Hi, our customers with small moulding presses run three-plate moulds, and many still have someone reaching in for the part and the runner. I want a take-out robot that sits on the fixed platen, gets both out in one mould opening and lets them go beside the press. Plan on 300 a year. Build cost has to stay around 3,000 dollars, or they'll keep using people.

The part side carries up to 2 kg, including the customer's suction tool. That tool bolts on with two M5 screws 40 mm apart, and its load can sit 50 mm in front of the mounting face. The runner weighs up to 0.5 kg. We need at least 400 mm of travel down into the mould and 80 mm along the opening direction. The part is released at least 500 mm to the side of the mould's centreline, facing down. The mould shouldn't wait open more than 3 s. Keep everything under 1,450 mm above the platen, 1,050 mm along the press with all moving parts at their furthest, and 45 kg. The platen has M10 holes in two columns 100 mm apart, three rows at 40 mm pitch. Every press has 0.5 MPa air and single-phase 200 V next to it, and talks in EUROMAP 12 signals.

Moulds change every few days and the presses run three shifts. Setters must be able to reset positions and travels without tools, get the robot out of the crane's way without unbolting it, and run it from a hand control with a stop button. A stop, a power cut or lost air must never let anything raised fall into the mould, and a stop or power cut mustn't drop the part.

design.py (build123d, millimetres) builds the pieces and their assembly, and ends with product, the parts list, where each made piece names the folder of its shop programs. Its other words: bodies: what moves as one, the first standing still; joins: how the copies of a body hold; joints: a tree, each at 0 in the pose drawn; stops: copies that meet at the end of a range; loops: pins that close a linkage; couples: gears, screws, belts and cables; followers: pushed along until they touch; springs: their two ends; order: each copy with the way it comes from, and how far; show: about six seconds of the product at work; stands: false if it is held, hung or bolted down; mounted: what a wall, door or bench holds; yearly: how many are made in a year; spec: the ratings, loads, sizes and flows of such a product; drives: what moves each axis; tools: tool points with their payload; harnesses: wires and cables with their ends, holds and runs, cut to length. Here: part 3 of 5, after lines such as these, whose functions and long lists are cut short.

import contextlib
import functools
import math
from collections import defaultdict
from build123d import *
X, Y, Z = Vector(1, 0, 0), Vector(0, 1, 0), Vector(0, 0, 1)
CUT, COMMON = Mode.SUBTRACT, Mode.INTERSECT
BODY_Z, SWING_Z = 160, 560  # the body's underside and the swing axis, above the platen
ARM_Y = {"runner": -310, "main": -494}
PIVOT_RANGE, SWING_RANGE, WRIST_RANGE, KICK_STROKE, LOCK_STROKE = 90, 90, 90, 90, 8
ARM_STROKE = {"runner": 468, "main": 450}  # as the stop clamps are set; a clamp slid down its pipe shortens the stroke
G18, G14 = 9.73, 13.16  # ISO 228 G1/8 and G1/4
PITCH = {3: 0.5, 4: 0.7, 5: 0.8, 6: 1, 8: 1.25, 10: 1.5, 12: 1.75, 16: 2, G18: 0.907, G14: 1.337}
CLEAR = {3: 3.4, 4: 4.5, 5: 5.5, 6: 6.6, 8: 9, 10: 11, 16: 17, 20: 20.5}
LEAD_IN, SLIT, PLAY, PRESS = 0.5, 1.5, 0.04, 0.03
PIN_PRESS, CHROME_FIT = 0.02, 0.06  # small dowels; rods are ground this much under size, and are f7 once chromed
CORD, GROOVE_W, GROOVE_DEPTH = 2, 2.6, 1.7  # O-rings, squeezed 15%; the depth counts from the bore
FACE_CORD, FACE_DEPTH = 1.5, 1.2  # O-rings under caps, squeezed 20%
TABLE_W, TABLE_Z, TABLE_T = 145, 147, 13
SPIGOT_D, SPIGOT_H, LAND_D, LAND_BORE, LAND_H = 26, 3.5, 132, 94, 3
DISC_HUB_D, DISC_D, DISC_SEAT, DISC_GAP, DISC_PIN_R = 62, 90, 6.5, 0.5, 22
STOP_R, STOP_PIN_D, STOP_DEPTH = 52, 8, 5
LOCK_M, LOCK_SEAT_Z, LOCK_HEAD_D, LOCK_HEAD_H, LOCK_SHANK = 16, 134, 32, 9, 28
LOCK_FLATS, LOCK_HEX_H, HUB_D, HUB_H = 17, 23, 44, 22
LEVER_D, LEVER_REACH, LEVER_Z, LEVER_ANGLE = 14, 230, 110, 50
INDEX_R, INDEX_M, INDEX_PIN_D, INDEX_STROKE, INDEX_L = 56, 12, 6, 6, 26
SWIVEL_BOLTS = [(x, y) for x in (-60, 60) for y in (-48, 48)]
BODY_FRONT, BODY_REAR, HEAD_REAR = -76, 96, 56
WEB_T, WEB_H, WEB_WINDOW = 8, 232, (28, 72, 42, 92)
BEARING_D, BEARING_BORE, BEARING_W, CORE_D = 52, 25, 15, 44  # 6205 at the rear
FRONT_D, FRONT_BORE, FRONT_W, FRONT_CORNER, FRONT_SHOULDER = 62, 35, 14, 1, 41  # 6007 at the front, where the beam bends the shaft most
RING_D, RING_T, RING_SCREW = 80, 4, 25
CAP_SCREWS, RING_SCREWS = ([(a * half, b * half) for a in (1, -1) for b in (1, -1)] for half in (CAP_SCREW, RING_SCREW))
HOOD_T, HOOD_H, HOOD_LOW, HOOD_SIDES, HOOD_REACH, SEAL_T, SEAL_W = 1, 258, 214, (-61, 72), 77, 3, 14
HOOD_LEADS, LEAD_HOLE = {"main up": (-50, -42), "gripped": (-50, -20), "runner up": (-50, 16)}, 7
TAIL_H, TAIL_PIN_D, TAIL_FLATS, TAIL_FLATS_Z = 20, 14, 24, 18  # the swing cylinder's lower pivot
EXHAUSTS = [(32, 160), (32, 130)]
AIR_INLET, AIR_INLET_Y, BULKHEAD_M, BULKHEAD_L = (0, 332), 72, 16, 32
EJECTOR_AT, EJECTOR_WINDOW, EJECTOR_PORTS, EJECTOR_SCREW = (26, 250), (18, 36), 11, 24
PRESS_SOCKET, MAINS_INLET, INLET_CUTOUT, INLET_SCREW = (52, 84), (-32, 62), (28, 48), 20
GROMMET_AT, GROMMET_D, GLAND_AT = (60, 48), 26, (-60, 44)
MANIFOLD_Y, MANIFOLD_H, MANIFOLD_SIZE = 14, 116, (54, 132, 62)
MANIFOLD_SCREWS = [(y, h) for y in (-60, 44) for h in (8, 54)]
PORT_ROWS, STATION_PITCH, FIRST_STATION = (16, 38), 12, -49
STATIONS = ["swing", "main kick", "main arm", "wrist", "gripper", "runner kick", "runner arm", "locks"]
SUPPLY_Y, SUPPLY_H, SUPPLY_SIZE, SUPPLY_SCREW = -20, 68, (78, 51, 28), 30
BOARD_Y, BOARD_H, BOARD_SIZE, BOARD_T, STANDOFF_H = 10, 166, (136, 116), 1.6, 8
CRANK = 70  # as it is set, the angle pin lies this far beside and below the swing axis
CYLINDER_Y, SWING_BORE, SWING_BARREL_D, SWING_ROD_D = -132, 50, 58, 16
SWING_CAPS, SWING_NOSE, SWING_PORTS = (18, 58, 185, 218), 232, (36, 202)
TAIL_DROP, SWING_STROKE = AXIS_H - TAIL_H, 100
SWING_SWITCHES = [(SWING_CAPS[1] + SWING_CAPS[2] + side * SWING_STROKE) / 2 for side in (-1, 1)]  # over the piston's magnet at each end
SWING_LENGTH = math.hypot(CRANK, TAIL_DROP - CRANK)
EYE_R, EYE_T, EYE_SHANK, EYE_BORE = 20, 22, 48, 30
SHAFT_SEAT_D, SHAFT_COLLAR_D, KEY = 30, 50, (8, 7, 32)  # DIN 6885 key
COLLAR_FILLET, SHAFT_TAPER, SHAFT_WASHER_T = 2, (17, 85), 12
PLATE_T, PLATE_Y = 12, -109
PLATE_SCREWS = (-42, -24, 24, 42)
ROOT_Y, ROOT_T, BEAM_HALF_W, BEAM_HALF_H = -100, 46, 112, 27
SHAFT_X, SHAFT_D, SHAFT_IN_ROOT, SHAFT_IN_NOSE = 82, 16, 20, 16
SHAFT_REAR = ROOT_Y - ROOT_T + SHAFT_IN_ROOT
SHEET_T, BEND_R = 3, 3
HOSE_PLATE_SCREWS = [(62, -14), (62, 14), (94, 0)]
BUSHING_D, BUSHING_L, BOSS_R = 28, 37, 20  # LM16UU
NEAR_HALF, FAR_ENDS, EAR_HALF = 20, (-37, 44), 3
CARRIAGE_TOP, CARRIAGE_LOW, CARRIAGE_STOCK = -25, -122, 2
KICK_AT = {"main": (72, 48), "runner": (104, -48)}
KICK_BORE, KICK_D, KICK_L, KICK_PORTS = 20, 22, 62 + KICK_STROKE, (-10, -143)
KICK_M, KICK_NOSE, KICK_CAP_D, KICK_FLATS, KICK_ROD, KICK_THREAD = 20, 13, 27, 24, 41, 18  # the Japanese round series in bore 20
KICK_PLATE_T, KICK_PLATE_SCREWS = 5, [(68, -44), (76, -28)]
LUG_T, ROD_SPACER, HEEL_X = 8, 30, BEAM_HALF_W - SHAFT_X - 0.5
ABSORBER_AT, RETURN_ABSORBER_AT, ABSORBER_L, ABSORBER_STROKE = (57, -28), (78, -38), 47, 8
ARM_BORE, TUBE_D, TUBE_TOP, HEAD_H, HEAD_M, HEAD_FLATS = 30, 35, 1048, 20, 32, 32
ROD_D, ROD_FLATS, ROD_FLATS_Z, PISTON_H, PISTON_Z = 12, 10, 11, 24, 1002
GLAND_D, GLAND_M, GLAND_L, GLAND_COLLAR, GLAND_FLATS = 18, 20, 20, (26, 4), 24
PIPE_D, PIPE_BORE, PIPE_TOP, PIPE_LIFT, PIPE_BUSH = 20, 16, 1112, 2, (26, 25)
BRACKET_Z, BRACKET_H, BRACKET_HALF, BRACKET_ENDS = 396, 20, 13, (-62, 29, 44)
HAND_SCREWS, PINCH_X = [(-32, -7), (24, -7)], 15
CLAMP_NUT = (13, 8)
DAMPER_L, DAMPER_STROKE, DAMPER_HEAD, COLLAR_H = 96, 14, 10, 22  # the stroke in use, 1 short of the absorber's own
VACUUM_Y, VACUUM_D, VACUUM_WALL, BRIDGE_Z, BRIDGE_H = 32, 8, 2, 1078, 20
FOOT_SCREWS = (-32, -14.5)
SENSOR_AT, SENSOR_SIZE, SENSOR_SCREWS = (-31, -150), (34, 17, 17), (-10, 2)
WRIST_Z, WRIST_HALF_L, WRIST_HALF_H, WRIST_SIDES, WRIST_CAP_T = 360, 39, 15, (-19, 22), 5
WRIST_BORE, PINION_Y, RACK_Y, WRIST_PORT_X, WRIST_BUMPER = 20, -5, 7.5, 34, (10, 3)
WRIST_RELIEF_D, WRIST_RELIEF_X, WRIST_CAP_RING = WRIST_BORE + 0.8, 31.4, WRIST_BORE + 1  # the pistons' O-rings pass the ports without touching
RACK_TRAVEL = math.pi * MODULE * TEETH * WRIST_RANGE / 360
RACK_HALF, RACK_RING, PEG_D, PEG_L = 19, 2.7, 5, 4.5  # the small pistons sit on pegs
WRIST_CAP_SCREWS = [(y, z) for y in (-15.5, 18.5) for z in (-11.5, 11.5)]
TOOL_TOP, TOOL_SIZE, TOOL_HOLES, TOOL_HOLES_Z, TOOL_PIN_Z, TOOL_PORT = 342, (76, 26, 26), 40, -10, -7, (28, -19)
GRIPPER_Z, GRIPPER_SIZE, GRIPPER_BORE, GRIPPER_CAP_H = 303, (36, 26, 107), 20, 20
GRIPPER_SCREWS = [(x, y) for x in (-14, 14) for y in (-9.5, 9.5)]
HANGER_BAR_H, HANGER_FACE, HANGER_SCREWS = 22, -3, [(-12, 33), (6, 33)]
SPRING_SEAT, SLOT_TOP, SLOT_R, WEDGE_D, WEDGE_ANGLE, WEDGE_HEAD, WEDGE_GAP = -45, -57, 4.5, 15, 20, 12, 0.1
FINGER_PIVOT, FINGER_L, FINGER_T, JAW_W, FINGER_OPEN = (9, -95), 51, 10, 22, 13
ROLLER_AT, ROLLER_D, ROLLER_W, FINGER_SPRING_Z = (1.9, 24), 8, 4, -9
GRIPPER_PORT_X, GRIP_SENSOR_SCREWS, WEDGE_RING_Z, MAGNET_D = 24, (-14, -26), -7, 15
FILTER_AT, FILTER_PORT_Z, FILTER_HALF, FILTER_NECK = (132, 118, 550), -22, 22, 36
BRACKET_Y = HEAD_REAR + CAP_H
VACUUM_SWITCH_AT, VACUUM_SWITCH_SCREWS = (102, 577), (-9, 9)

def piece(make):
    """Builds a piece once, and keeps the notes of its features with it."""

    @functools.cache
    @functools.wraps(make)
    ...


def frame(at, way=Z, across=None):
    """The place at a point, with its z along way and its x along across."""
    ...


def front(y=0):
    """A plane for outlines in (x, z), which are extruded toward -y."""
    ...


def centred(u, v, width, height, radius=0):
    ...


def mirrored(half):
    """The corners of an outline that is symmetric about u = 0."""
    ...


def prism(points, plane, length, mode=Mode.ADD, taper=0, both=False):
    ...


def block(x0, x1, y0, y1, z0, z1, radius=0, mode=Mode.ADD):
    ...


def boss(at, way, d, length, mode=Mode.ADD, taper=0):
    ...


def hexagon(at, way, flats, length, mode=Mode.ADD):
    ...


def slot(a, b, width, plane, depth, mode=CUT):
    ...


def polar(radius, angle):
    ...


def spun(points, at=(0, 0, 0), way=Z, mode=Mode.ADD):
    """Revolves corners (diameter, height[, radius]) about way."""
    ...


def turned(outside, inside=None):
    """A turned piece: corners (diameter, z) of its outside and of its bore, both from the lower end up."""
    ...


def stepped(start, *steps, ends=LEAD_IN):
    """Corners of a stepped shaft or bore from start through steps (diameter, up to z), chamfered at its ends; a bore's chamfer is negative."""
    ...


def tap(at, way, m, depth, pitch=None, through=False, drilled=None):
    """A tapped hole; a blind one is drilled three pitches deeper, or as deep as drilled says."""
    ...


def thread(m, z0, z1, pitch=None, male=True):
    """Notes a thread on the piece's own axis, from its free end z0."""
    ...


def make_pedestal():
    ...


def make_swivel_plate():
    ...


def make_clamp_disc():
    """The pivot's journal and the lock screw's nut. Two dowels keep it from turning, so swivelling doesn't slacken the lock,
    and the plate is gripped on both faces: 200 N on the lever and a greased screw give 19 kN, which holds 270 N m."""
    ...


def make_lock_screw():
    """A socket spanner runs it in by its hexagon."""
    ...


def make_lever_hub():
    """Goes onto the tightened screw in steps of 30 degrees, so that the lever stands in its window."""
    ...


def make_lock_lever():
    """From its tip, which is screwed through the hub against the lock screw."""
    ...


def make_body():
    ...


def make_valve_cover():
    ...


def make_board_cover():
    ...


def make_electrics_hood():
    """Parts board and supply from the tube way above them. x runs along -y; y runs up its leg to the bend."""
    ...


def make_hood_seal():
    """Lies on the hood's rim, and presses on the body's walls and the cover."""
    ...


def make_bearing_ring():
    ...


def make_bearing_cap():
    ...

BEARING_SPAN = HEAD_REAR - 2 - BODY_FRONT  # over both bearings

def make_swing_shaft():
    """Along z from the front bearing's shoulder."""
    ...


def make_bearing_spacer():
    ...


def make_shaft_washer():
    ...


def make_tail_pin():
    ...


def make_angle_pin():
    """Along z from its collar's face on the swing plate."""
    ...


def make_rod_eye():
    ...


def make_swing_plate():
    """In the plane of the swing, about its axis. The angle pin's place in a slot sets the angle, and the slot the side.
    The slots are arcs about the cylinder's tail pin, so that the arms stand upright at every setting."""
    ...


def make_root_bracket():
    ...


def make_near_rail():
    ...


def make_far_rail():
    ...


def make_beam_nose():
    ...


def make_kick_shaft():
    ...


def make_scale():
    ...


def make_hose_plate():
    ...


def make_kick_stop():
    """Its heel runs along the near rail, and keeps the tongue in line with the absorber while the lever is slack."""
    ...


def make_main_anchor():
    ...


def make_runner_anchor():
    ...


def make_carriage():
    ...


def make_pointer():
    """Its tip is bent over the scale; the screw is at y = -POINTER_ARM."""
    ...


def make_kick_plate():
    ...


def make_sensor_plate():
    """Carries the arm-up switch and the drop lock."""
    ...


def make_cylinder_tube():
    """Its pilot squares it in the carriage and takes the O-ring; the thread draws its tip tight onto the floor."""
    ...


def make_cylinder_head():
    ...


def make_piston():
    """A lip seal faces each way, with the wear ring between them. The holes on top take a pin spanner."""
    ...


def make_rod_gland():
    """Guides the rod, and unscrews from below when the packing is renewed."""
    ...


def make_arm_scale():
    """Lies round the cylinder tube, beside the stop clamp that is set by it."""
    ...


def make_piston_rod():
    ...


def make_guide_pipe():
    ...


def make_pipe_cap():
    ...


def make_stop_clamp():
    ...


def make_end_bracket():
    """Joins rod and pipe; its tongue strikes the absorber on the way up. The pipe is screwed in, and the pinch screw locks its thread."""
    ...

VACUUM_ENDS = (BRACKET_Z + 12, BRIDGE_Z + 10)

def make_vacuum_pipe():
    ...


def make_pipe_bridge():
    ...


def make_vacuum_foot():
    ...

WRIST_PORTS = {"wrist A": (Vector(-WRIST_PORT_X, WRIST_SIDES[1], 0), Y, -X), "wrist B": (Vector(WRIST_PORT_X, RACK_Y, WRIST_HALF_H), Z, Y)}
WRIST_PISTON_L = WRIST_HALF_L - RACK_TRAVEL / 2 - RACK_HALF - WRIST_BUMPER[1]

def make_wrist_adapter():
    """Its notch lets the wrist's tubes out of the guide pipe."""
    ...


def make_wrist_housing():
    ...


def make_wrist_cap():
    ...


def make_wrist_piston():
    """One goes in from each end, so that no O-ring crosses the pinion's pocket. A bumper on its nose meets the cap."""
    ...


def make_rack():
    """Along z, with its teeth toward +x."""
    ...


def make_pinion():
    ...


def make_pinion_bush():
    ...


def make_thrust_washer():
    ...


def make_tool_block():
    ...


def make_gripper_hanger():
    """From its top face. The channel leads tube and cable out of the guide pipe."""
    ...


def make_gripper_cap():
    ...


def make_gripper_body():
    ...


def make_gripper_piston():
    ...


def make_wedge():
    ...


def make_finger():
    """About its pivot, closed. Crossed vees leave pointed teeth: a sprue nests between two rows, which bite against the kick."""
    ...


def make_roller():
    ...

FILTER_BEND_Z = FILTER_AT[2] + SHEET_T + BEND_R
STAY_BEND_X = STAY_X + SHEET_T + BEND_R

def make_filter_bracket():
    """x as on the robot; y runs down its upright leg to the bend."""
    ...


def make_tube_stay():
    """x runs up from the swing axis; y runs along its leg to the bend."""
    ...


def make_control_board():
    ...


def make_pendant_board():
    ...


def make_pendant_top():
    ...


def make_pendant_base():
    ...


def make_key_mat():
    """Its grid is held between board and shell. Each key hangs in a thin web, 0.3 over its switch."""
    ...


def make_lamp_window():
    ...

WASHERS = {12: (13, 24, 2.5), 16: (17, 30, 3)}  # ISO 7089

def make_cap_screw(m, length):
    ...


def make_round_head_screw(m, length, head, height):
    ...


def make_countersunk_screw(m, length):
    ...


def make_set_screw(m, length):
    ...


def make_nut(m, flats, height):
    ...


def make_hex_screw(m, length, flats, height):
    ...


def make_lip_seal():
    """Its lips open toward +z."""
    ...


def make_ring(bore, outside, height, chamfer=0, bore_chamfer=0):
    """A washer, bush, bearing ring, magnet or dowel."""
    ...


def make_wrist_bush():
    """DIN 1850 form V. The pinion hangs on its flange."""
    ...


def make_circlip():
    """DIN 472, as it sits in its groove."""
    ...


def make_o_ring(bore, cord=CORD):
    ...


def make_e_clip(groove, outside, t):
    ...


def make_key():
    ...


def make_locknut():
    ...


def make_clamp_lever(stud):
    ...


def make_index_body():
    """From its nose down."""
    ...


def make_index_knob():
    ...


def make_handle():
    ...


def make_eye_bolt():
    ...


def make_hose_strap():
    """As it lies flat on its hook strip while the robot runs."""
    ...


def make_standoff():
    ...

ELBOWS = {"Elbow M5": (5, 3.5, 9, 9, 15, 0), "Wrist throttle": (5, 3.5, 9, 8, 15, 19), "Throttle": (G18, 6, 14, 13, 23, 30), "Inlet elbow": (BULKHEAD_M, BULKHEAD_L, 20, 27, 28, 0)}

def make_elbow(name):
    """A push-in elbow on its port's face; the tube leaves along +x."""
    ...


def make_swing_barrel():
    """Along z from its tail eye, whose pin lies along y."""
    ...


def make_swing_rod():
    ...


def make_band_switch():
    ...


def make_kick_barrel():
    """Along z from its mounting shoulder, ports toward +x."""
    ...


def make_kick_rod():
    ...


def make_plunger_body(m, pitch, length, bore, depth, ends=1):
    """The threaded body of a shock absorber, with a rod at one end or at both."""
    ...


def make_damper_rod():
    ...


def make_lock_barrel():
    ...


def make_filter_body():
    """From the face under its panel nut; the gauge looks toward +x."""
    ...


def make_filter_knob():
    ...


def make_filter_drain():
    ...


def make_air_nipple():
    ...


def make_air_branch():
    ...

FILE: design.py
@piece
def make_manifold():
    """x from the face that it is screwed to, z from its underside. The swing's ports and the lead are underneath, the others on top."""
    deep, length, high = MANIFOLD_SIZE
    with BuildPart() as part:
        block(0, 6, -length / 2, length / 2, 0, high)
        block(0, deep, length / 2 - 16, length / 2, 0, high)
        for k in range(len(STATIONS)):
            y = FIRST_STATION + k * STATION_PITCH
            block(0, deep, y - 5, y + 5, 0, high)
        for y, z in MANIFOLD_SCREWS:
            boss((0, y, z), X, CLEAR[4], 6, CUT)
        for x, h in EXHAUSTS:
            tap((x - WEB_T / 2, length / 2, h - MANIFOLD_H), -Y, G14, 12, through=True)
    return part.part


@piece
def make_silencer(d, length):
    with BuildPart() as part:
        turned(stepped(-9, (G14, 0), (16, 20), (d, 20 + length), ends=1.5))
        hexagon((0, 0, 17), Z, 17, 7)
        thread(G14, -9, 0)
    return part.part


@piece
def make_ejector():
    with BuildPart() as part:
        block(-12, 12, -30, 30, 0, 4, 7)
        block(-10, 10, -11, 11, 4, 26, 2)
        for side in (1, -1):
            block(-9, 9, *sorted((side * 11, side * 19)), 4, 22, 2)
            boss((0, side * EJECTOR_SCREW, 0), Z, CLEAR[4], 4, CUT)
    return part.part


@piece
def make_tool_coupling():
    with BuildPart() as part:
        turned([(5, -3.5), (5, 0), (9, 0), (9, 12), (12, 12), (12, 20), (10, 20), (14, 36), (13, 42, 2)])
        thread(5, -3.5, 0)
    return part.part


# Bought electrics


@piece
def make_sensor(length, width, height, holes, across=0, slide=0.6):
    """A block-shaped switch that is set along its two slots; its lead leaves at -x."""
    with BuildPart() as part:
        block(-length / 2, length / 2, -width / 2, width / 2, 0, height, 2)
        for x in holes:
            slot((x - slide, across), (x + slide, across), 3.2, Plane.XY, height)
    return part.part


@piece
def make_vacuum_switch():
    with BuildPart() as part:
        block(-16, 16, -16, 16, 0, 32, 2)
        block(15.5, 16, -4, 10, 5, 27, mode=CUT)
        for z in (8, 16, 24):
            boss((15, -10, z), X, 5, 2)
        for x in VACUUM_SWITCH_SCREWS:
            tap((x, 0, 0), Z, 3, 6)
    return part.part


@piece
def make_power_supply():
    length, width, height = SUPPLY_SIZE
    with BuildPart() as part:
        block(14 - length / 2, length / 2, -width / 2, width / 2, 0, height)
        block(-length / 2, 0, -width / 2, width / 2, 0, 16)
        block(-8, 8, -SUPPLY_SCREW - 4, SUPPLY_SCREW + 4, 0, 1.5, 3)
        for side in (1, -1):
            boss((0, side * SUPPLY_SCREW, 0), Z, CLEAR[3], 2, CUT)
    return part.part


@piece
def make_mains_inlet():
    width, height = INLET_CUTOUT
    with BuildPart() as part:
        prism(mirrored([(width / 2 + 2, -height / 2 - 4, 3), (INLET_SCREW + 5, 0, 8), (width / 2 + 2, height / 2 + 4, 3)]), Plane.XY, 3)
        prism(centred(0, 0, width - 0.3, height - 0.3, 3.5), Plane.XY.offset(-22), 22)
        for side in (1, -1):
            boss((side * INLET_SCREW, 0, 0), Z, CLEAR[3], 3, CUT)
        prism([(-12, -20), (12, -20), (12, -9), (7, -4), (-7, -4), (-12, -9)], Plane.XY.offset(-12), 15, CUT)
        for x, y in ((-7, -14), (7, -14), (0, -10)):
            block(x - 1, x + 1, y - 2, y + 2, -12, 0)
        prism([(-9, 3), (9, 3), (9, 8), (0, 5), (-9, 5)], front(20), 12)
    return part.part


@piece
def make_press_socket():
    with BuildPart() as part:
        turned(stepped(-12, (20, 0), (26, 3), (18, 14)))
        thread(20, -12, 0, 1.5)
        thread(18, 14, 4, 1)
    return part.part


@piece
def make_press_plug():
    """An elbow plug with its outlet along +x."""
    # Its cable to the press is made up on site, and is left out
    with BuildPart() as part:
        turned([(24, 5), (24, 17), (20, 17), (20, 36, 7)])
        spun([(0, 0), (19, 0), (19, 14), (23, 18), (23, 36), (21, 37), (23, 38), (23, 50), (16, 58), (0, 58)], (0, 0, 25.5), X)
        tap((0, 0, 5), Z, 18, 9, 1, through=True)
    return part.part


@piece
def make_grommet():
    with BuildPart() as part:
        turned([(GROMMET_D + 0.4, -9), (GROMMET_D + 0.4, 0), (GROMMET_D + 5, 0), (GROMMET_D + 5, 2.5, 1.2)], stepped(-9, (GROMMET_D - 4, 2.5), ends=0))
    return part.part


@piece
def make_lead_grommet():
    with BuildPart() as part:
        turned(stepped(-1.5, (LEAD_HOLE + 3, 0), (LEAD_HOLE, HOOD_T), (LEAD_HOLE + 3, HOOD_T + 1.5)), stepped(-1.5, (4, HOOD_T + 1.5), ends=-1))
    return part.part


PENDANT_CABLE_D, BOOT_L = 6.8, 52


@piece
def make_gland():
    with BuildPart() as part:
        turned([(16, -8), (16, 0), (15.2, 0), (15.2, 5.5), (21.2, 5.5), (21.2, 19), (15.2, 25)])
        prism([polar(10.95, 60 * k) for k in range(6)], Plane.XY, 3.5)
        boss((0, 0, -8), Z, PENDANT_CABLE_D + 0.2, 33, CUT)
    return part.part


@piece
def make_cable_boot():
    """A gland whose ribbed cap draws a collet shut on the cable."""
    ribs = [corner for k in range(6) for corner in ((21 - 1.5 * k, 10 + 7 * k), (17 - 1.3 * k, 11 + 7 * k), (19.5 - 1.5 * k, 13 + 7 * k))]
    with BuildPart() as part:
        turned([(16, -9), (16, 0), (22, 0), *ribs, (11, BOOT_L)], stepped(-9, (10, 4), (PENDANT_CABLE_D, 16), (PENDANT_CABLE_D + 0.2, BOOT_L), ends=0))
        thread(16, -9, 0, 1.5)
    return part.part


@piece
def make_panel_switch(collar, height):
    """The body of a 16 mm panel switch, from the panel's face."""
    with BuildPart() as part:
        turned([(15, -17), (15, -10), (16, -10), (16, 0), (collar, 0), (collar - 2, height)])
        thread(16, -10, 0, 1)
    return part.part


@piece
def make_mushroom():
    with BuildPart() as part:
        turned([(16, 4), (16, 9), (30, 9), (30, 17, 3), (10, 19)])
    return part.part


@piece
def make_switch_key():
    with BuildPart() as part:
        prism(mirrored([(3.5, 7), (3.5, 13), (10, 15, 3), (10, 31, 7)]), front(1), 2)
        boss((0, -1, 26), Y, 4, 2, CUT)
    return part.part


# The pieces: how each is built, and what it is made of or bought as

ALU, STEEL, C45, FREE = "aluminium 6061-T6", "mild steel S235", "steel C45", "free-cutting steel 11SMnPb30"
ALLOY, S355 = "alloy steel 42CrMo4", "structural steel S355"
WHITE, ORANGE, ZINC, GREY = "#eceded paint", "#ff8a10 plastic", "zinc steel", "#66686b plastic"
SHAPES, PIECES = {}, {}


def made(name, make, material, finish):
    SHAPES[name] = make
    PIECES[name] = {"folder": name.lower().replace(" ", "_"), "material": material, "finish": finish}


def bought(name, sold_as, make, *sizes, **more):
    SHAPES[name] = functools.partial(make, *sizes)
    PIECES[name] = {"bought": sold_as, **more}
    return name


def unit(name, sold_as, finish, material, grams, make, *sizes, **more):
    return bought(name, sold_as, make, *sizes, finish=finish, material=material, grams=grams, **more)


def tapped(m, pitch, length):
    return [{"male": False, "d": m, "pitch": pitch, "from": [0, 0, 0], "to": [0, 0, length]}]


def screw(m, length):
    return bought(f"Screw M{m}x{length}", f"ISO4762 M{m}x{length}", make_cap_screw, m, length)


def dowel(d, length):
    return bought(f"Dowel {d}x{length}", f"ISO2338 {d}x{length}", make_ring, 0, d, length, d / 10)


def o_ring(bore, cord=CORD):
    return bought(f"O-ring {bore:g}x{cord}", f"ORING {bore:g}x{cord}", make_o_ring, bore, cord, material="rubber NBR")


made("Pedestal", make_pedestal, "cast iron", WHITE)
made("Swivel plate", make_swivel_plate, STEEL, ZINC)
made("Clamp disc", make_clamp_disc, C45, "blackened steel")
made("Lock screw", make_lock_screw, C45, ZINC)
made("Lever hub", make_lever_hub, C45, "blackened steel")
made("Lock lever", make_lock_lever, ALLOY, "chrome")
made("Body", make_body, "aluminium A356", WHITE)
made("Valve cover", make_valve_cover, "ABS V0", ORANGE)
made("Board cover", make_board_cover, "ABS V0", ORANGE)
made("Electrics hood", make_electrics_hood, "galvanised steel DX51D", ZINC)
made("Hood seal", make_hood_seal, "foam", "black rubber")
made("Bearing ring", make_bearing_ring, ALU, "aluminium")
made("Bearing cap", make_bearing_cap, ALU, "aluminium")
made("Swing shaft", make_swing_shaft, ALLOY, "blackened steel")
made("Bearing spacer", make_bearing_spacer, STEEL, "blackened steel")
made("Shaft washer", make_shaft_washer, FREE, ZINC)
made("Tail pin", make_tail_pin, ALLOY, ZINC)
made("Angle pin", make_angle_pin, ALLOY, ZINC)
made("Rod eye", make_rod_eye, ALU, "#3a3a3c aluminium")
made("Swing plate", make_swing_plate, STEEL, ZINC)
made("Root bracket", make_root_bracket, ALU, "aluminium")
made("Near rail", make_near_rail, "aluminium 6063-T6", "aluminium")
made("Far rail", make_far_rail, "aluminium 6063-T6", "aluminium")
made("Beam nose", make_beam_nose, "aluminium A356", WHITE)
made("Kick shaft", make_kick_shaft, "hardened shaft steel", "steel")
made("Scale", make_scale, "PET", "white plastic")
made("Hose plate", make_hose_plate, STEEL, ZINC)
made("Kick stop", make_kick_stop, ALU, "aluminium")
made("Main anchor", make_main_anchor, ALU, "aluminium")
made("Runner anchor", make_runner_anchor, ALU, "aluminium")
made("Carriage", make_carriage, "aluminium A356", WHITE)
made("Pointer", make_pointer, "steel DC01", "#e0312f paint")
made("Kick plate", make_kick_plate, STEEL, ZINC)
made("Sensor plate", make_sensor_plate, STEEL, ZINC)
made("Cylinder tube", make_cylinder_tube, "aluminium 6063-T6", "#e6e6e2 aluminium")
made("Cylinder head", make_cylinder_head, ALU, "aluminium")

made("Piston", make_piston, ALU, "aluminium")
made("Piston rod", make_piston_rod, C45, "chrome")
made("Rod gland", make_rod_gland, "phosphor bronze", "bronze")
made("Arm scale", make_arm_scale, "PET", "white plastic")
made("Guide pipe", make_guide_pipe, S355, "chrome")
made("Pipe cap", make_pipe_cap, "acetal (POM)", "white plastic")
made("Stop clamp", make_stop_clamp, ALU, "#e8821e aluminium")
made("End bracket", make_end_bracket, ALU, "#8f8672 aluminium")
made("Vacuum pipe", make_vacuum_pipe, "stainless steel 304", "stainless steel")
made("Pipe bridge", make_pipe_bridge, ALU, "aluminium")
made("Vacuum foot", make_vacuum_foot, ALU, "#262628 aluminium")
made("Wrist adapter", make_wrist_adapter, ALU, "aluminium")
made("Wrist housing", make_wrist_housing, ALU, "aluminium")
made("Wrist cap", make_wrist_cap, ALU, "#3a3a3c aluminium")
made("Rack", make_rack, ALLOY, "blackened steel")
made("Wrist piston", make_wrist_piston, ALU, "aluminium")
made("Pinion", make_pinion, ALLOY, "blackened steel")
made("Pinion bush", make_pinion_bush, "phosphor bronze", "bronze")
made("Thrust washer", make_thrust_washer, "acetal (POM)", "black plastic")
made("Tool block", make_tool_block, ALU, "aluminium")
made("Gripper hanger", make_gripper_hanger, ALU, "aluminium")
made("Gripper cap", make_gripper_cap, ALU, "aluminium")
made("Gripper body", make_gripper_body, ALU, "#161617 aluminium")
made("Gripper piston", make_gripper_piston, ALU, "aluminium")
made("Wedge", make_wedge, ALLOY, "blackened steel")
made("Finger", make_finger, C45, ZINC)
made("Roller", make_roller, ALLOY, "blackened steel")
made("Filter bracket", make_filter_bracket, S355, ZINC)
made("Tube stay", make_tube_stay, S355, ZINC)
made("Control board", make_control_board, "FR4", "green plastic")
made("Pendant board", make_pendant_board, "FR4", "green plastic")
made("Pendant top", make_pendant_top, "ABS", GREY)
made("Pendant base", make_pendant_base, "ABS", GREY)
made("Key mat", make_key_mat, "silicone", "#d5e2e8 plastic")
made("Lamp window", make_lamp_window, "acrylic", "#1c2022 plastic")

NYLON, BLACK, STAINLESS = "PA6", "black plastic", "stainless steel 304"
bought("Countersunk screw", "ISO10642 M8x20", make_countersunk_screw, 8, 20)
bought("Cover screw", "ISO7380 M4x10", make_round_head_screw, 4, 10, 7.6, 2.2, finish=ZINC)
bought("Pan screw", "ISO7045 M3x6", make_round_head_screw, 3, 6, 5.6, 2.4)
bought("Pendant screw", "TAPPING 2.9x9.5", make_round_head_screw, 2.9, 9.5, 5.5, 2.4)
bought("Set screw", "ISO4026 M5x5", make_set_screw, 5, 5)
bought("Rod screw", "ISO4017 M8x30", make_hex_screw, 8, 30, 13, 5.3, finish=ZINC)
bought("Washer M16", "ISO7089 M16", make_ring, *WASHERS[16])
bought("Washer M12", "ISO7089 M12", make_ring, *WASHERS[12])
bought("Nut M12", "ISO4032 M12", make_nut, 12, 18, 10.8)
bought("Nut M14", "ISO4035 M14x1.5", make_nut, 14, 21, 7)
bought("Nut M10", "ISO4035 M10x1", make_nut, 10, 16, 5)
bought("Nut M8", "ISO4035 M8", make_nut, 8, 13, 4)
bought("E-clip 8", "DIN6799 8", make_e_clip, 8, 16, 1)
bought("E-clip 12", "DIN6799 12", make_e_clip, 12, 23, 1.3)
FRONT_BEARING = "sealed deep-groove ball bearing 6007-2RS, 35x62x14"
unit("Front bearing inner", FRONT_BEARING, "steel", "bearing steel 100Cr6", 55, make_ring, FRONT_BORE, 43.8, FRONT_W, 0, FRONT_CORNER)
unit("Front bearing outer", FRONT_BEARING, "steel", "bearing steel 100Cr6", 100, make_ring, 43.9, FRONT_D, FRONT_W, FRONT_CORNER)
bought("Swing bearing inner", "BEARING 6205", make_ring, BEARING_BORE, 33.6, BEARING_W)
bought("Swing bearing outer", "BEARING 6205", make_ring, 33.7, BEARING_D, BEARING_W, 0.3)
bought("Eye bearing inner", "BEARING 6200", make_ring, 10, 16.4, 9)
bought("Eye bearing outer", "BEARING 6200", make_ring, 16.5, EYE_BORE, 9, 0.3)
unit("Key", "parallel key DIN 6885 A 8x7x32", "steel", C45, 13, make_key)
unit("Locknut", "self-locking bearing nut GUK M25x1.5", "steel", C45, 45, make_locknut, threads=[{"male": False, "d": BEARING_BORE, "pitch": 1.5, "from": [0, 0, 2], "to": [0, 0, 10.5]}])
unit("Ball bushing", "sealed linear ball bushing LM16UU", "steel", "bearing steel 100Cr6", 69, make_ring, SHAFT_D + 0.02, BUSHING_D, BUSHING_L, 0.5)
unit("Circlip", "internal circlip DIN 472 28x1.2", "blackened steel", "spring steel", 1.8, make_circlip)
unit("Bumper", "urethane bumper ring 17x32x5", "black rubber", "rubber", 4, make_ring, SHAFT_D + 1, 32, 5, 1)
unit("Pipe bush", "oiled bronze bush 20x26x25", "bronze", "sintered bronze", 37, make_ring, PIPE_D, PIPE_BUSH[0] + PRESS, PIPE_BUSH[1], 0.5)
unit("Piston seal", "NBR pneumatic lip seal 30x22x3, greased for life", "black rubber", "rubber NBR", 1, make_lip_seal)
unit("Wrist bush", "oiled bronze flanged bush 10x13x10, flange 16x1.5", "bronze", "sintered bronze", 4, make_wrist_bush)
unit("Rod packing", "NBR rod packing 12x18x5", "black rubber", "rubber NBR", 1, make_ring, ROD_D - 0.4, GLAND_D + 0.4, 4.6, 0.5)
unit("Wear ring", "split PTFE guide ring 27x30x6", "brown plastic", "PTFE", 2, make_ring, ARM_BORE - 3, ARM_BORE - 0.06, 5.8, flexible=True)
unit("Magnet", "neodymium disc magnet 15x3", "nickel", "steel", 4, make_ring, 0, MAGNET_D, 3)
unit("Wrist bumper", "urethane bumper disc 10x3", "black rubber", "rubber", 0.3, make_ring, 0, *WRIST_BUMPER, 0.3)
unit("Clamp nut", "knurled press-in nut M6, 13x8", ZINC, FREE, 6, make_ring, 6, CLAMP_NUT[0] + PLAY, CLAMP_NUT[1], 0.5, threads=tapped(6, 1, CLAMP_NUT[1]))
unit("Stop collar", "shock absorber stop collar M14x1.5", "blackened steel", C45, 24, make_nut, 14, 18, COLLAR_H, threads=tapped(14, 1.5, COLLAR_H))
unit("Kick nut", "cylinder mounting nut M20x1.5, 26 across flats", ZINC, STEEL, 13, make_nut, KICK_M, 26, 6, threads=tapped(KICK_M, 1.5, 6))
unit("Rod spacer", "hexagon coupling nut M8x30", "brass", STEEL, 23, make_nut, 8, 13, ROD_SPACER, threads=tapped(8, 1.25, ROD_SPACER))
unit("Long clamp lever", "adjustable clamp lever M6x40", "black paint", "zinc", 48, make_clamp_lever, 40, threads=[{"male": True, "d": 6, "pitch": 1, "from": [0, 0, 0], "to": [0, 0, -40]}])
unit("Short clamp lever", "adjustable clamp lever M6x25", "black paint", "zinc", 44, make_clamp_lever, 25, threads=[{"male": True, "d": 6, "pitch": 1, "from": [0, 0, 0], "to": [0, 0, -25]}])
INDEX_PLUNGER = "spring index plunger with knob M12x1.5, pin 6, stroke 6"
unit("Index body", INDEX_PLUNGER, "blackened steel", FREE, 20, make_index_body)
unit("Index knob", INDEX_PLUNGER, BLACK, C45, 14, make_index_knob)
unit("Handle", "bridge handle, 112 centres", BLACK, "PA6-GF30", 50, make_handle)
unit("Hose strap", "hook-and-loop strap 16x300 with self-adhesive hook strip", BLACK, NYLON, 10, make_hose_strap)
unit("Eye bolt", "eye bolt M6", ZINC, STEEL, 25, make_eye_bolt, threads=[{"male": True, "d": 6, "pitch": 1, "from": [0, 0, 0], "to": [0, 0, -10]}])
unit("Standoff", "hexagon spacer M3x8, male and female", "brass", "brass C360", 2, make_standoff, threads=[{"male": True, "d": 3, "pitch": 0.5, "from": [0, 0, 0], "to": [0, 0, -6]}, {"male": False, "d": 3, "pitch": 0.5, "from": [0, 0, STANDOFF_H], "to": [0, 0, STANDOFF_H - 6]}])

SWING_CYLINDER = f"air cylinder with cushions and tail eye, bore {SWING_BORE}, stroke {SWING_STROKE}"
KICK_CYLINDER = f"round air cylinder with bumpers, nose M20x1.5, ports G1/8, bore {KICK_BORE}, stroke {KICK_STROKE}"
LOCK_CYLINDER = "spring-extended pin air cylinder, bore 12, stroke 8"
DAMPER, ABSORBER = f"double-ended shock absorber M14x1.5, stroke {DAMPER_STROKE + 1} at each end", f"shock absorber M10x1 with a built-in stop face, stroke {ABSORBER_STROKE}"
FILTER = "air filter-regulator G1/4 with gauge and automatic drain, 0.05 to 0.85 MPa"
unit("Swing barrel", SWING_CYLINDER, "aluminium", ALU, 950, make_swing_barrel)
unit("Swing rod", SWING_CYLINDER, "chrome", C45, 430, make_swing_rod)
unit("Kick barrel", KICK_CYLINDER, "stainless steel", STAINLESS, 130, make_kick_barrel)
unit("Kick rod", KICK_CYLINDER, "chrome", STAINLESS, 90, make_kick_rod)
unit("Lock barrel", LOCK_CYLINDER, "nickel", "brass C360", 35, make_lock_barrel)
unit("Lock pin", LOCK_CYLINDER, "steel", STAINLESS, 5, make_ring, 0, 5, 28, 0.5)
unit("Lock nut", "panel nut M10x1, 14 across flats", "nickel", "brass C360", 2, make_nut, 10, 14, 3, threads=[{"male": False, "d": 10, "pitch": 1, "from": [0, 0, 0], "to": [0, 0, 3]}])
unit("Damper body", DAMPER, "nickel", C45, 85, make_plunger_body, 14, 1.5, DAMPER_L, 4, 36, 2)
unit("Damper rod", DAMPER, "blackened steel", C45, 11, make_damper_rod)
unit("Absorber body", ABSORBER, "nickel", C45, 20, make_plunger_body, 10, 1, ABSORBER_L, 3, 26)
unit("Absorber rod", ABSORBER, "chrome", C45, 2, make_ring, 0, 3, 25, 0.3)
unit("Filter body", FILTER, "#c9c7b0 paint", "aluminium A380", 380, make_filter_body)
unit("Filter knob", FILTER, BLACK, "acetal (POM)", 40, make_filter_knob)
unit("Filter drain", FILTER, "dark grey plastic", "acetal (POM)", 15, make_filter_drain)
unit("Filter nut", "panel nut M36x1.5", BLACK, "acetal (POM)", 8, make_nut, FILTER_NECK, 44, 7, threads=[{"male": False, "d": FILTER_NECK, "pitch": 1.5, "from": [0, 0, 0], "to": [0, 0, 7]}])
unit("Air nipple", "quick coupling plug G1/4", "chrome", C45, 28, make_air_nipple)
unit("Air branch", "double branch push-in fitting G1/4, tubes 8 and 6", "#3a3a3c plastic", "brass C360", 60, make_air_branch)
unit("Valve manifold", "manifold of eight solenoid valves (six 5/3 closed-centre, a detented 5/2, a twin 3/2), 24 V 0.4 W a coil, with push-in ports and leads", "light grey plastic", ALU, 800, make_manifold)
unit("Silencer", "exhaust silencer G1/4, long", "#e4e0d2 plastic", "HDPE", 22, make_silencer, 26, 74)
unit("Pilot silencer", "exhaust silencer G1/4, short", "#e4e0d2 plastic", "HDPE", 10, make_silencer, 18, 16)
unit("Ejector", "vacuum ejector with self-holding two-coil valve, 24 V 1 W", "#2c3442 plastic", "PBT-GF30", 55, make_ejector)
unit("Tool coupling", "vacuum coupling M5 with dust cap", "#e6c34a plastic", NYLON, 8, make_tool_coupling)
for name, sold_as, finish, grams in (
    ("Elbow M5", "push-in elbow M5, tube 4", BLACK, 4),
    ("Wrist throttle", "push-in speed controller M5, tube 4", "nickel", 5),
    ("Throttle", "push-in speed controller G1/8, tube 6", BLACK, 18),
    ("Inlet elbow", "bulkhead push-in elbow M16x1, tube 8 at both ends", BLACK, 40),
):
    m, length = ELBOWS[name][:2]
    unit(name, sold_as, finish, "brass C360", grams, make_elbow, name, threads=[{"male": True, "d": m, "pitch": 1 if m == BULKHEAD_M else PITCH[m], "from": [0, 0, 0], "to": [0, 0, -length]}])

STOP_BUTTON, KEY_SWITCH = "emergency stop button 16 mm, two break contacts, 24 V 2 A", "key switch 16 mm, 24 V 1 A"
unit("Band switch", "reed switch 24 V with band clip for a 50 bore cylinder", "#55575a plastic", STAINLESS, 14, make_band_switch)
unit("Arm switch", "inductive proximity switch 17x17x34, 24 V, NPN", ORANGE, "ABS", 22, make_sensor, *SENSOR_SIZE, SENSOR_SCREWS)
unit("Grip switch", "magnetic proximity switch 24 V, NPN", "#b9c4bb plastic", "ABS", 14, make_sensor, 28, 22, 16, (-4, 8), -7, 2.5)
unit("Vacuum switch", "digital vacuum switch 24 V, NPN, with 4 mm port", "#e4e4dc plastic", "PBT-GF30", 40, make_vacuum_switch)
unit("Power supply", "enclosed power supply with terminal cover, 100 to 240 V in, 24 V 1.1 A 25 W out", "aluminium", ALU, 200, make_power_supply)
unit("Mains inlet", "screw-flange IEC C14 inlet with switch and 1 A fuse, 250 V", BLACK, "PA6 V0", 30, make_mains_inlet)
unit("Press socket", "round panel socket, 16 contacts, M20", "nickel", "zinc", 30, make_press_socket)
unit("Press plug", "round elbow plug, 16 contacts", "nickel", "zinc", 75, make_press_plug)
unit("Earth lock washer", "serrated lock washer DIN 6798 A 4.3", ZINC, "spring steel", 0.2, make_ring, 4.3, 8, 0.6)
unit("Grommet", "rubber grommet for a 26 hole", "black rubber", "rubber", 4, make_grommet)
bought("Gland", "GLAND M16", make_gland, finish=BLACK)
unit("Lead grommet", "rubber grommet for a 7 hole, bore 4", "black rubber", "rubber", 0.3, make_lead_grommet)
unit("Cable boot", "clamping cable gland M16x1.5 with bend guard, for cables of 4.5 to 10", BLACK, NYLON, 10, make_cable_boot)
unit("Boot nut", "gland locknut M16x1.5", BLACK, NYLON, 1.5, make_nut, 16, 22, 5, threads=tapped(16, 1.5, 5))
unit("Stop switch", STOP_BUTTON, "#e8d21e plastic", NYLON, 12, make_panel_switch, 38, 4)
unit("Stop button", STOP_BUTTON, "#e8303a plastic", NYLON, 6, make_mushroom)
unit("Key switch", KEY_SWITCH, "chrome", "zinc", 20, make_panel_switch, 20, 7)
unit("Switch key", KEY_SWITCH, "nickel", "brass C260", 6, make_switch_key)
unit("Switch nut", "panel nut M16x1", BLACK, NYLON, 1, make_ring, 16, 20, 4, threads=[{"male": False, "d": 16, "pitch": 1, "from": [0, 0, 0], "to": [0, 0, 4]}])


# The copies, in the order in which they are fitted

PLACES, BODIES, JOINS, STEPS, MOUTHS = defaultdict(list), defaultdict(list), [], [[]], {}
THREADLOCK = "glue"  # a screwed joint, locked and sealed by anaerobic compound; the screws of all moving links get it too


def copy_of(name, body, place):
    PLACES[name].append(place)
    BODIES[body].append(f"{name}-{len(PLACES[name])}")
    return BODIES[body][-1]


def step(copies, way, travel, **more):
    STEPS[-1].append({"put": copies, **({"from": list(way), "travel": travel} if way else {}), **more})


def fit(name, body, places, way=None, travel=60, join=None, **more):
    """Fits one copy or several from a direction; join is (the copy that holds them, how)."""
    copies = [copy_of(name, body, place) for place in (places if isinstance(places, list) else [places])]
    step(copies, way, travel, **more)
    JOINS.extend([copy, *join] for copy in copies if join)
    return copies[0]


def fit_unit(parts, way, travel=60):
    """Fits the parts (name, body, place) of one bought unit together."""
    copies = [copy_of(*part) for part in parts]
    step(copies, way, travel)
    return copies


def drive_in(name, body, points, way, travel=None):
    """Screws with their heads on these points and toward way."""
    length = float(PIECES[name]["bought"].rpartition("x")[2])
    return fit(name, body, [frame(at, way) for at in points], way, travel or length + 3)


def fit_elbow(name, body, port, at, way, outlet):
    """Screws in a push-in elbow, and notes its mouth for the tubes."""
    place = frame(at, way, outlet)
    _, length, _, height, reach, _ = ELBOWS[name]
    MOUTHS[port] = (fit(name, body, place, way, length + 2), (place * Pos(reach, 0, height)).position, outlet)


@contextlib.contextmanager
def group(name, way=None, travel=60):
    """What is fitted inside is built aside, and then goes on as one."""
    STEPS.append([])
    yield
    steps = STEPS.pop()
    STEPS[-1].append({"group": name, "steps": steps})
    step([f"@{name}"], way, travel)


ON_BODY, ON_AXIS = Pos(0, 0, BODY_Z), Vector(0, 0, SWING_Z)
TAIL, CRANK_PIN = Vector(0, CYLINDER_Y, BODY_Z + TAIL_H), Vector(-CRANK, CYLINDER_Y, SWING_Z - CRANK)
SWING_WAY = (CRANK_PIN - TAIL).normalized()


def on_wall(at, y):
    """A place (x, height) on the body's front or rear wall."""
    return Vector(at[0], y, BODY_Z + at[1])


def fit_base():
    pedestal, index = fit("Pedestal", "base", Pos()), Pos(-INDEX_R, 0, TABLE_Z - 0.5)
    plunger, _ = fit_unit([("Index body", "base", index), ("Index knob", "index", index)], -Z, 25)
    JOINS.append([plunger, pedestal, THREADLOCK])
    fit(dowel(STOP_PIN_D, 20), "base", [Pos(0, side * DISC_PIN_R, TABLE_Z - TABLE_T + 4) for side in (1, -1)], Z, 20, (pedestal, "press"))
    with group("body", Z):
        plate = fit("Swivel plate", "body", Pos(0, 0, TABLE_Z))
        fit("Clamp disc", "base", Pos(0, 0, TABLE_Z), Z, 20)
        fit(dowel(STOP_PIN_D, 16), "body", Pos(STOP_R, 0, TABLE_Z - STOP_DEPTH + 1), -Z, 20, (plate, "press"))
        fit("Body", "body", ON_BODY, Z)
        drive_in("Countersunk screw", "body", [(x, y, TABLE_Z + LAND_H) for x, y in SWIVEL_BOLTS], -Z)
    under, lever = LOCK_SEAT_Z - WASHERS[LOCK_M][2], Vector(*polar(1, LEVER_ANGLE))
    fit("Washer M16", "pivot lock", Pos(0, 0, under), -Z, 140)
    fit("Lock screw", "pivot lock", frame((0, 0, under), Z, lever), -Z, 170)
    fit("Lever hub", "pivot lock", frame(Z * LEVER_Z, Z, lever), -Z, 130)
    fit("Lock lever", "pivot lock", frame(lever * (LOCK_FLATS / 2 - 0.1) + Z * LEVER_Z, lever), lever, 50)


def fit_swing_bearing(name, y):
    place = frame(ON_AXIS + Y * y, Y)
    inner, _ = fit_unit([(f"{name} inner", "beam", place), (f"{name} outer", "body", place)], Y, 160)
    JOINS.append([inner, "Swing shaft-1", "press"])


def fit_swing():
    with group("swing shaft", -Y, 170):
        shaft = fit("Swing shaft", "beam", frame(ON_AXIS + Y * BODY_FRONT, Y, -X))
        fit("Key", "beam", Pos(0, ROOT_Y - ROOT_T / 2, SWING_Z + SHAFT_SEAT_D / 2 - 4), Z, 20, (shaft, "press"))
        fit("Bearing ring", "body", frame(ON_AXIS + Y * BODY_FRONT, -Y, X), Y, 160)
        fit_swing_bearing("Front bearing", BODY_FRONT)
        fit("Bearing spacer", "beam", frame(ON_AXIS + Y * (BODY_FRONT + FRONT_W), Y), Y, 140)
    drive_in(screw(4, 12), "body", [(x, BODY_FRONT - RING_T, SWING_Z + z) for x, z in RING_SCREWS], -Y)
    fit_swing_bearing("Swing bearing", BODY_FRONT + BEARING_SPAN - BEARING_W)
    fit("Locknut", "beam", frame(ON_AXIS + Y * (BODY_FRONT + BEARING_SPAN), Y), Y, 30)
    fit("Bearing cap", "body", frame(ON_AXIS + Y * HEAD_REAR, Y, X), Y, 30)
    fit("Filter bracket", "body", frame((0, BRACKET_Y, FILTER_BEND_Z), Y, X), Y, 30)
    fit("Tube stay", "body", frame((STAY_BEND_X, BRACKET_Y + SHEET_T, SWING_Z), -Y, Z), Y, 140)
    drive_in(screw(5, 30), "body", [(x, BRACKET_Y + SHEET_T, SWING_Z + z) for x, z in CAP_SCREWS], Y)
    with group("beam root", -Y):
        fit("Root bracket", "beam", Pos(0, ROOT_Y, SWING_Z))
        fit("Kick shaft", "beam", [frame((side * SHAFT_X, SHAFT_REAR, SWING_Z), -Y) for side in (1, -1)], -Y, 30)
        drive_in(screw(8, 30), "beam", [(side * SHAFT_X, ROOT_Y - 10, SWING_Z) for side in (1, -1)], Y)
        fit("Swing plate", "beam", frame(ON_AXIS + Y * PLATE_Y, -Y, X), -Z, 30)
        drive_in(screw(6, 60), "beam", [(x, PLATE_Y, SWING_Z + BEAM_HALF_H - 7) for x in PLATE_SCREWS], Z)
        fit("Hose plate", "beam", frame(ON_AXIS + Y * (ROOT_Y + SHEET_T), -Y, X), Y, 30)
        drive_in(screw(5, 12), "beam", [(x, ROOT_Y + SHEET_T, SWING_Z + z) for x, z in HOSE_PLATE_SCREWS], Y)
        on_pin = lambda y, way: frame((CRANK_PIN.X, y, CRANK_PIN.Z), way, X)
        fit("Angle pin", "angle pin", on_pin(PLATE_Y - PLATE_T / 2, -Y), -Y, 40)
        fit("Washer M12", "angle pin", on_pin(PLATE_Y + PLATE_T / 2, Y), Y, 20)
        fit("Nut M12", "angle pin", on_pin(PLATE_Y + PLATE_T / 2 + WASHERS[12][2], Y), Y, 20)
    fit("Shaft washer", "beam", frame(ON_AXIS + Y * (ROOT_Y - ROOT_T), -Y), -Y, 20)
    drive_in(screw(10, 30), "beam", [ON_AXIS + Y * (ROOT_Y - ROOT_T - SHAFT_WASHER_T)], -Y)


def fit_swing_cylinder():
    across = Y.cross(SWING_WAY)
    along = lambda z, turn=0: frame(TAIL + SWING_WAY * z, SWING_WAY, across) * Rot(0, 0, turn)
    with group("swing cylinder", -Y, 40):
        barrel, _ = fit_unit([("Swing barrel", "swing cylinder", along(0)), ("Swing rod", "swing rod", along(0))], None)
        for z in SWING_SWITCHES:
            fit("Band switch", "swing cylinder", along(z, -35), SWING_WAY, 180, (barrel, "clamp"))
        for z, port, outlet in zip(SWING_PORTS, ("swing A", "swing B"), (-SWING_WAY, -SWING_WAY)):
            fit_elbow("Throttle", "swing cylinder", port, TAIL + SWING_WAY * z + across * (SWING_BARREL_D / 2 - 1.5), across, outlet)
        fit("Nut M14", "swing rod", along(SWING_LENGTH - EYE_SHANK - 7), SWING_WAY, 30)
        eye = fit("Rod eye", "swing rod", frame(CRANK_PIN, -Y, across), SWING_WAY, 30)
        for y in (9, 0):
            place = frame(CRANK_PIN + Y * y, -Y)
            inner, outer = fit_unit([("Eye bearing inner", "angle pin", place), ("Eye bearing outer", "swing rod", place)], -Y, 30)
            JOINS.append([outer, eye, "press"])
    fit("E-clip 8", "angle pin", frame(CRANK_PIN - Y * 9, -Y, X), -X, 20, ("Angle pin-1", "snap"))
    fit("E-clip 12", "body", frame(TAIL - Y * 10.2, -Y, Z), -Z, 20, ("Tail pin-1", "snap"))


def fit_wrist(at):
    arm, centre = "main arm", at + Z * WRIST_Z
    with group("wrist", -Z, 40):
        housing = fit("Wrist housing", arm, Pos(centre))
        axis = centre + Y * PINION_Y
        fit("Wrist bush", arm, Pos(axis - Z * WRIST_HALF_H), Z, 40, (housing, "press"))
        middle = centre + Vector(RACK_TRAVEL / 2, RACK_Y, 0)
        rack = fit("Rack", "wrist rack", frame(middle, X, -Y), X, 80)
        pinion = fit("Pinion", "wrist", Pos(axis), Z)
        fit("Pinion bush", arm, Pos(axis + Z * WRIST_BORE / 2), Z, 20, (housing, "press"))
        for side, port in ((-1, "wrist A"), (1, "wrist B")):
            with group(f"{port} piston", side * X, 40):
                piston = frame(middle + X * side * RACK_HALF, side * X)
                nose = fit("Wrist piston", "wrist rack", piston, join=(rack, "press"))
                fit("Wrist bumper", "wrist rack", piston * Pos(0, 0, WRIST_PISTON_L), side * X, 10, (nose, "glue"))
                fit(o_ring(WRIST_BORE - 3.5), "wrist rack", piston * Pos(0, 0, RACK_RING), side * X, 20)
            fit(o_ring(WRIST_CAP_RING, FACE_CORD), arm, frame(centre + Vector(side * (WRIST_HALF_L - FACE_DEPTH / 2), RACK_Y, 0), X), side * X, 10)
            fit("Wrist cap", arm, frame(centre + Vector(side * WRIST_HALF_L, sum(WRIST_SIDES) / 2, 0), side * X, Y), side * X, 10)
            drive_in(screw(3, 10), arm, [centre + Vector(side * (WRIST_HALF_L + WRIST_CAP_T), y, z) for y, z in WRIST_CAP_SCREWS], side * X)
            mouth, needle, outlet = WRIST_PORTS[port]
            fit_elbow("Wrist throttle", arm, port, centre + mouth, needle, outlet)
        fit("Wrist adapter", arm, Pos(centre + Z * WRIST_HALF_H), Z, 30)
    drive_in(screw(5, 55), arm, [centre + Vector(x, y, 6 - WRIST_HALF_H) for x, y in HAND_SCREWS], -Z)
    top = at + Vector(0, PINION_Y, TOOL_TOP)
    length, width, height = TOOL_SIZE
    fit("Thrust washer", "wrist", Pos(top), -Z, 20)
    tool = fit("Tool block", "wrist", Pos(top), -Z, 20)
    fit(dowel(3, 24), "wrist", frame(top + Vector(0, -12, TOOL_PIN_Z), Y), -Y, 30, (tool, "press"))
    JOINS.append([BODIES["wrist"][-1], pinion, "press"])
    plug = drive_in("Set screw", "wrist", [top + Vector(length / 2, 0, TOOL_PORT[1])], X)
    JOINS.append([plug, tool, THREADLOCK])
    fit("Tool coupling", "wrist", frame(top - Z * height, -Z), -Z, 10)
    fit_elbow("Elbow M5", "wrist", "tool", top + Vector(TOOL_PORT[0], width / 2, TOOL_PORT[1]), Y, -Z)


def finger_place(at, side):
    return Pos(at + Vector(side * FINGER_PIVOT[0], 0, GRIPPER_Z + FINGER_PIVOT[1])) * Rot(0, 0, 90 - side * 90) * Rot(0, -FINGER_OPEN, 0)


FINGER_SPRING_END = (finger_place(Vector(), 1) * Pos(-2, 0, FINGER_SPRING_Z)).position - X * 0.5
# Springs: wire, outside diameter, active coils, free length, fitted length
RETURN_SPRING = (1.5, 19, 7, 50, -WEDGE_HEAD - SPRING_SEAT)
FINGER_SPRING = (0.5, 4.5, 12, 23, 2 * FINGER_SPRING_END.X)


@piece
def make_return_spring():
    wire, outside, _, _, length = RETURN_SPRING
    return make_ring(outside - 2 * wire, outside, length)


@piece
def make_finger_spring():
    wire, outside, _, _, length = FINGER_SPRING
    return make_ring(outside - 2 * wire, outside, length)


made("Return spring", make_return_spring, "spring steel", "steel")
made("Finger spring", make_finger_spring, "spring steel", "steel")


def fit_gripper(at):
    arm, top = "runner arm", at + Z * GRIPPER_Z
    fit("Gripper hanger", arm, Pos(at + Z * BRACKET_Z), -Z, 20)
    drive_in(screw(5, 30), arm, [at + Vector(x, y, BRACKET_Z - HANGER_BAR_H) for x, y in HAND_SCREWS], -Z)
    with group("gripper", Y, 30):
        body = fit("Gripper body", arm, Pos(top))
        fit("Return spring", arm, Pos(top + Z * SPRING_SEAT), Z)
        with group("wedge", Z, 80):
            piston = fit("Gripper piston", "wedge", Pos(top))
            fit("Wedge", "wedge", Pos(top), -Z, 10, (piston, "glue"))
            fit(o_ring(GRIPPER_BORE - 3.5), "wedge", Pos(top + Z * WEDGE_RING_Z), Z, 15)
            fit("Magnet", "wedge", Pos(top - Z * 3.2), Z, 10, (piston, "glue"))
        for side, name in ((1, "near finger"), (-1, "far finger")):
            place = finger_place(at, side)
            roller = place * Pos(ROLLER_AT[0], 0, ROLLER_AT[1]) * Rot(90, 0, 0)
            with group(name, side * X, 30):
                finger = fit("Finger", name, place)
                fit("Roller", name, roller * Pos(0, 0, -ROLLER_W / 2), Z, 15)  # it spins on its pin; listed with its finger
                fit(dowel(3, FINGER_T), name, roller * Pos(0, 0, -FINGER_T / 2), Y, 20, (finger, "press"))
            fit(dowel(4, 24), arm, place * Rot(90, 0, 0) * Pos(0, 0, -12), -Y, 30, (body, "press"))
            if side > 0:
                fit("Finger spring", arm, frame(at + FINGER_SPRING_END, -X), -X, 30)
        fit(o_ring(GRIPPER_BORE, FACE_CORD), arm, Pos(top - Z * FACE_DEPTH / 2), Z, 10)
        fit("Gripper cap", arm, Pos(top), Z, 10)
        drive_in(screw(3, 25), arm, [top + Vector(x, y, GRIPPER_CAP_H) for x, y in GRIPPER_SCREWS], Z)
        fit("Grip switch", arm, frame(top + Vector(GRIPPER_SIZE[0] / 2, 0, GRIP_SENSOR_SCREWS[0] - 4), X, -Z), X, 20)
        drive_in(screw(3, 20), arm, [top + Vector(GRIPPER_SIZE[0] / 2 + 16, -7, z) for z in GRIP_SENSOR_SCREWS], X)
        fit_elbow("Elbow M5", arm, "gripper A", top + Vector(GRIPPER_PORT_X, 0, GRIPPER_CAP_H / 2), X, Z)
    drive_in(screw(5, 16), arm, [top + Vector(x, -BRACKET_HALF, z) for x, z in HANGER_SCREWS], -Y)


def fit_vacuum_pipe(at):
    arm = "main arm"
    foot = fit("Vacuum foot", arm, Pos(at + Z * BRACKET_Z), Y, 20)
    drive_in(screw(4, 12), arm, [at + Vector(x, BRACKET_HALF + 5, BRACKET_Z + BRACKET_H / 2) for x in FOOT_SCREWS], Y)
    pipe = fit("Vacuum pipe", arm, Pos(at + Vector(0, VACUUM_Y, VACUUM_ENDS[0])), Z, 20, (foot, "glue"))
    fit("Pipe bridge", arm, Pos(at + Z * BRIDGE_Z), Z, 50, (pipe, "glue"))
    drive_in("Set screw", arm, [at + Vector(0, (CHROME_FIT - PIPE_D) / 2 - 5, BRIDGE_Z + BRIDGE_H / 2)], -Y)
    fit_elbow("Elbow M5", arm, "vacuum top", at + Vector(0, VACUUM_Y + 8, BRIDGE_Z + 15), Y, Z)
    fit_elbow("Elbow M5", arm, "vacuum foot", at + Vector(0, VACUUM_Y + 11, BRACKET_Z + 6), Y, -Z)

def clamp_height(which):
    return SWING_Z + CARRIAGE_TOP + ARM_STROKE[which]


def kick_shoulder(which):
    x, z = KICK_AT[which]
    return Vector(x, ARM_Y[which] - (EAR_HALF if which == "main" else NEAR_HALF + KICK_PLATE_T), SWING_Z + z)


def fit_absorber(body, rod_body, nose, rod_out, nut_at):
    """A kick absorber that points toward -y, with its locknut."""
    fit_unit([("Absorber body", body, frame(nose + Y * ABSORBER_L, -Y)), ("Absorber rod", rod_body, frame(nose - Y * rod_out, Y))], Y, 60)
    fit("Nut M10", body, frame(nose + Y * nut_at, Y, Z), Y, ABSORBER_L - nut_at + 3)
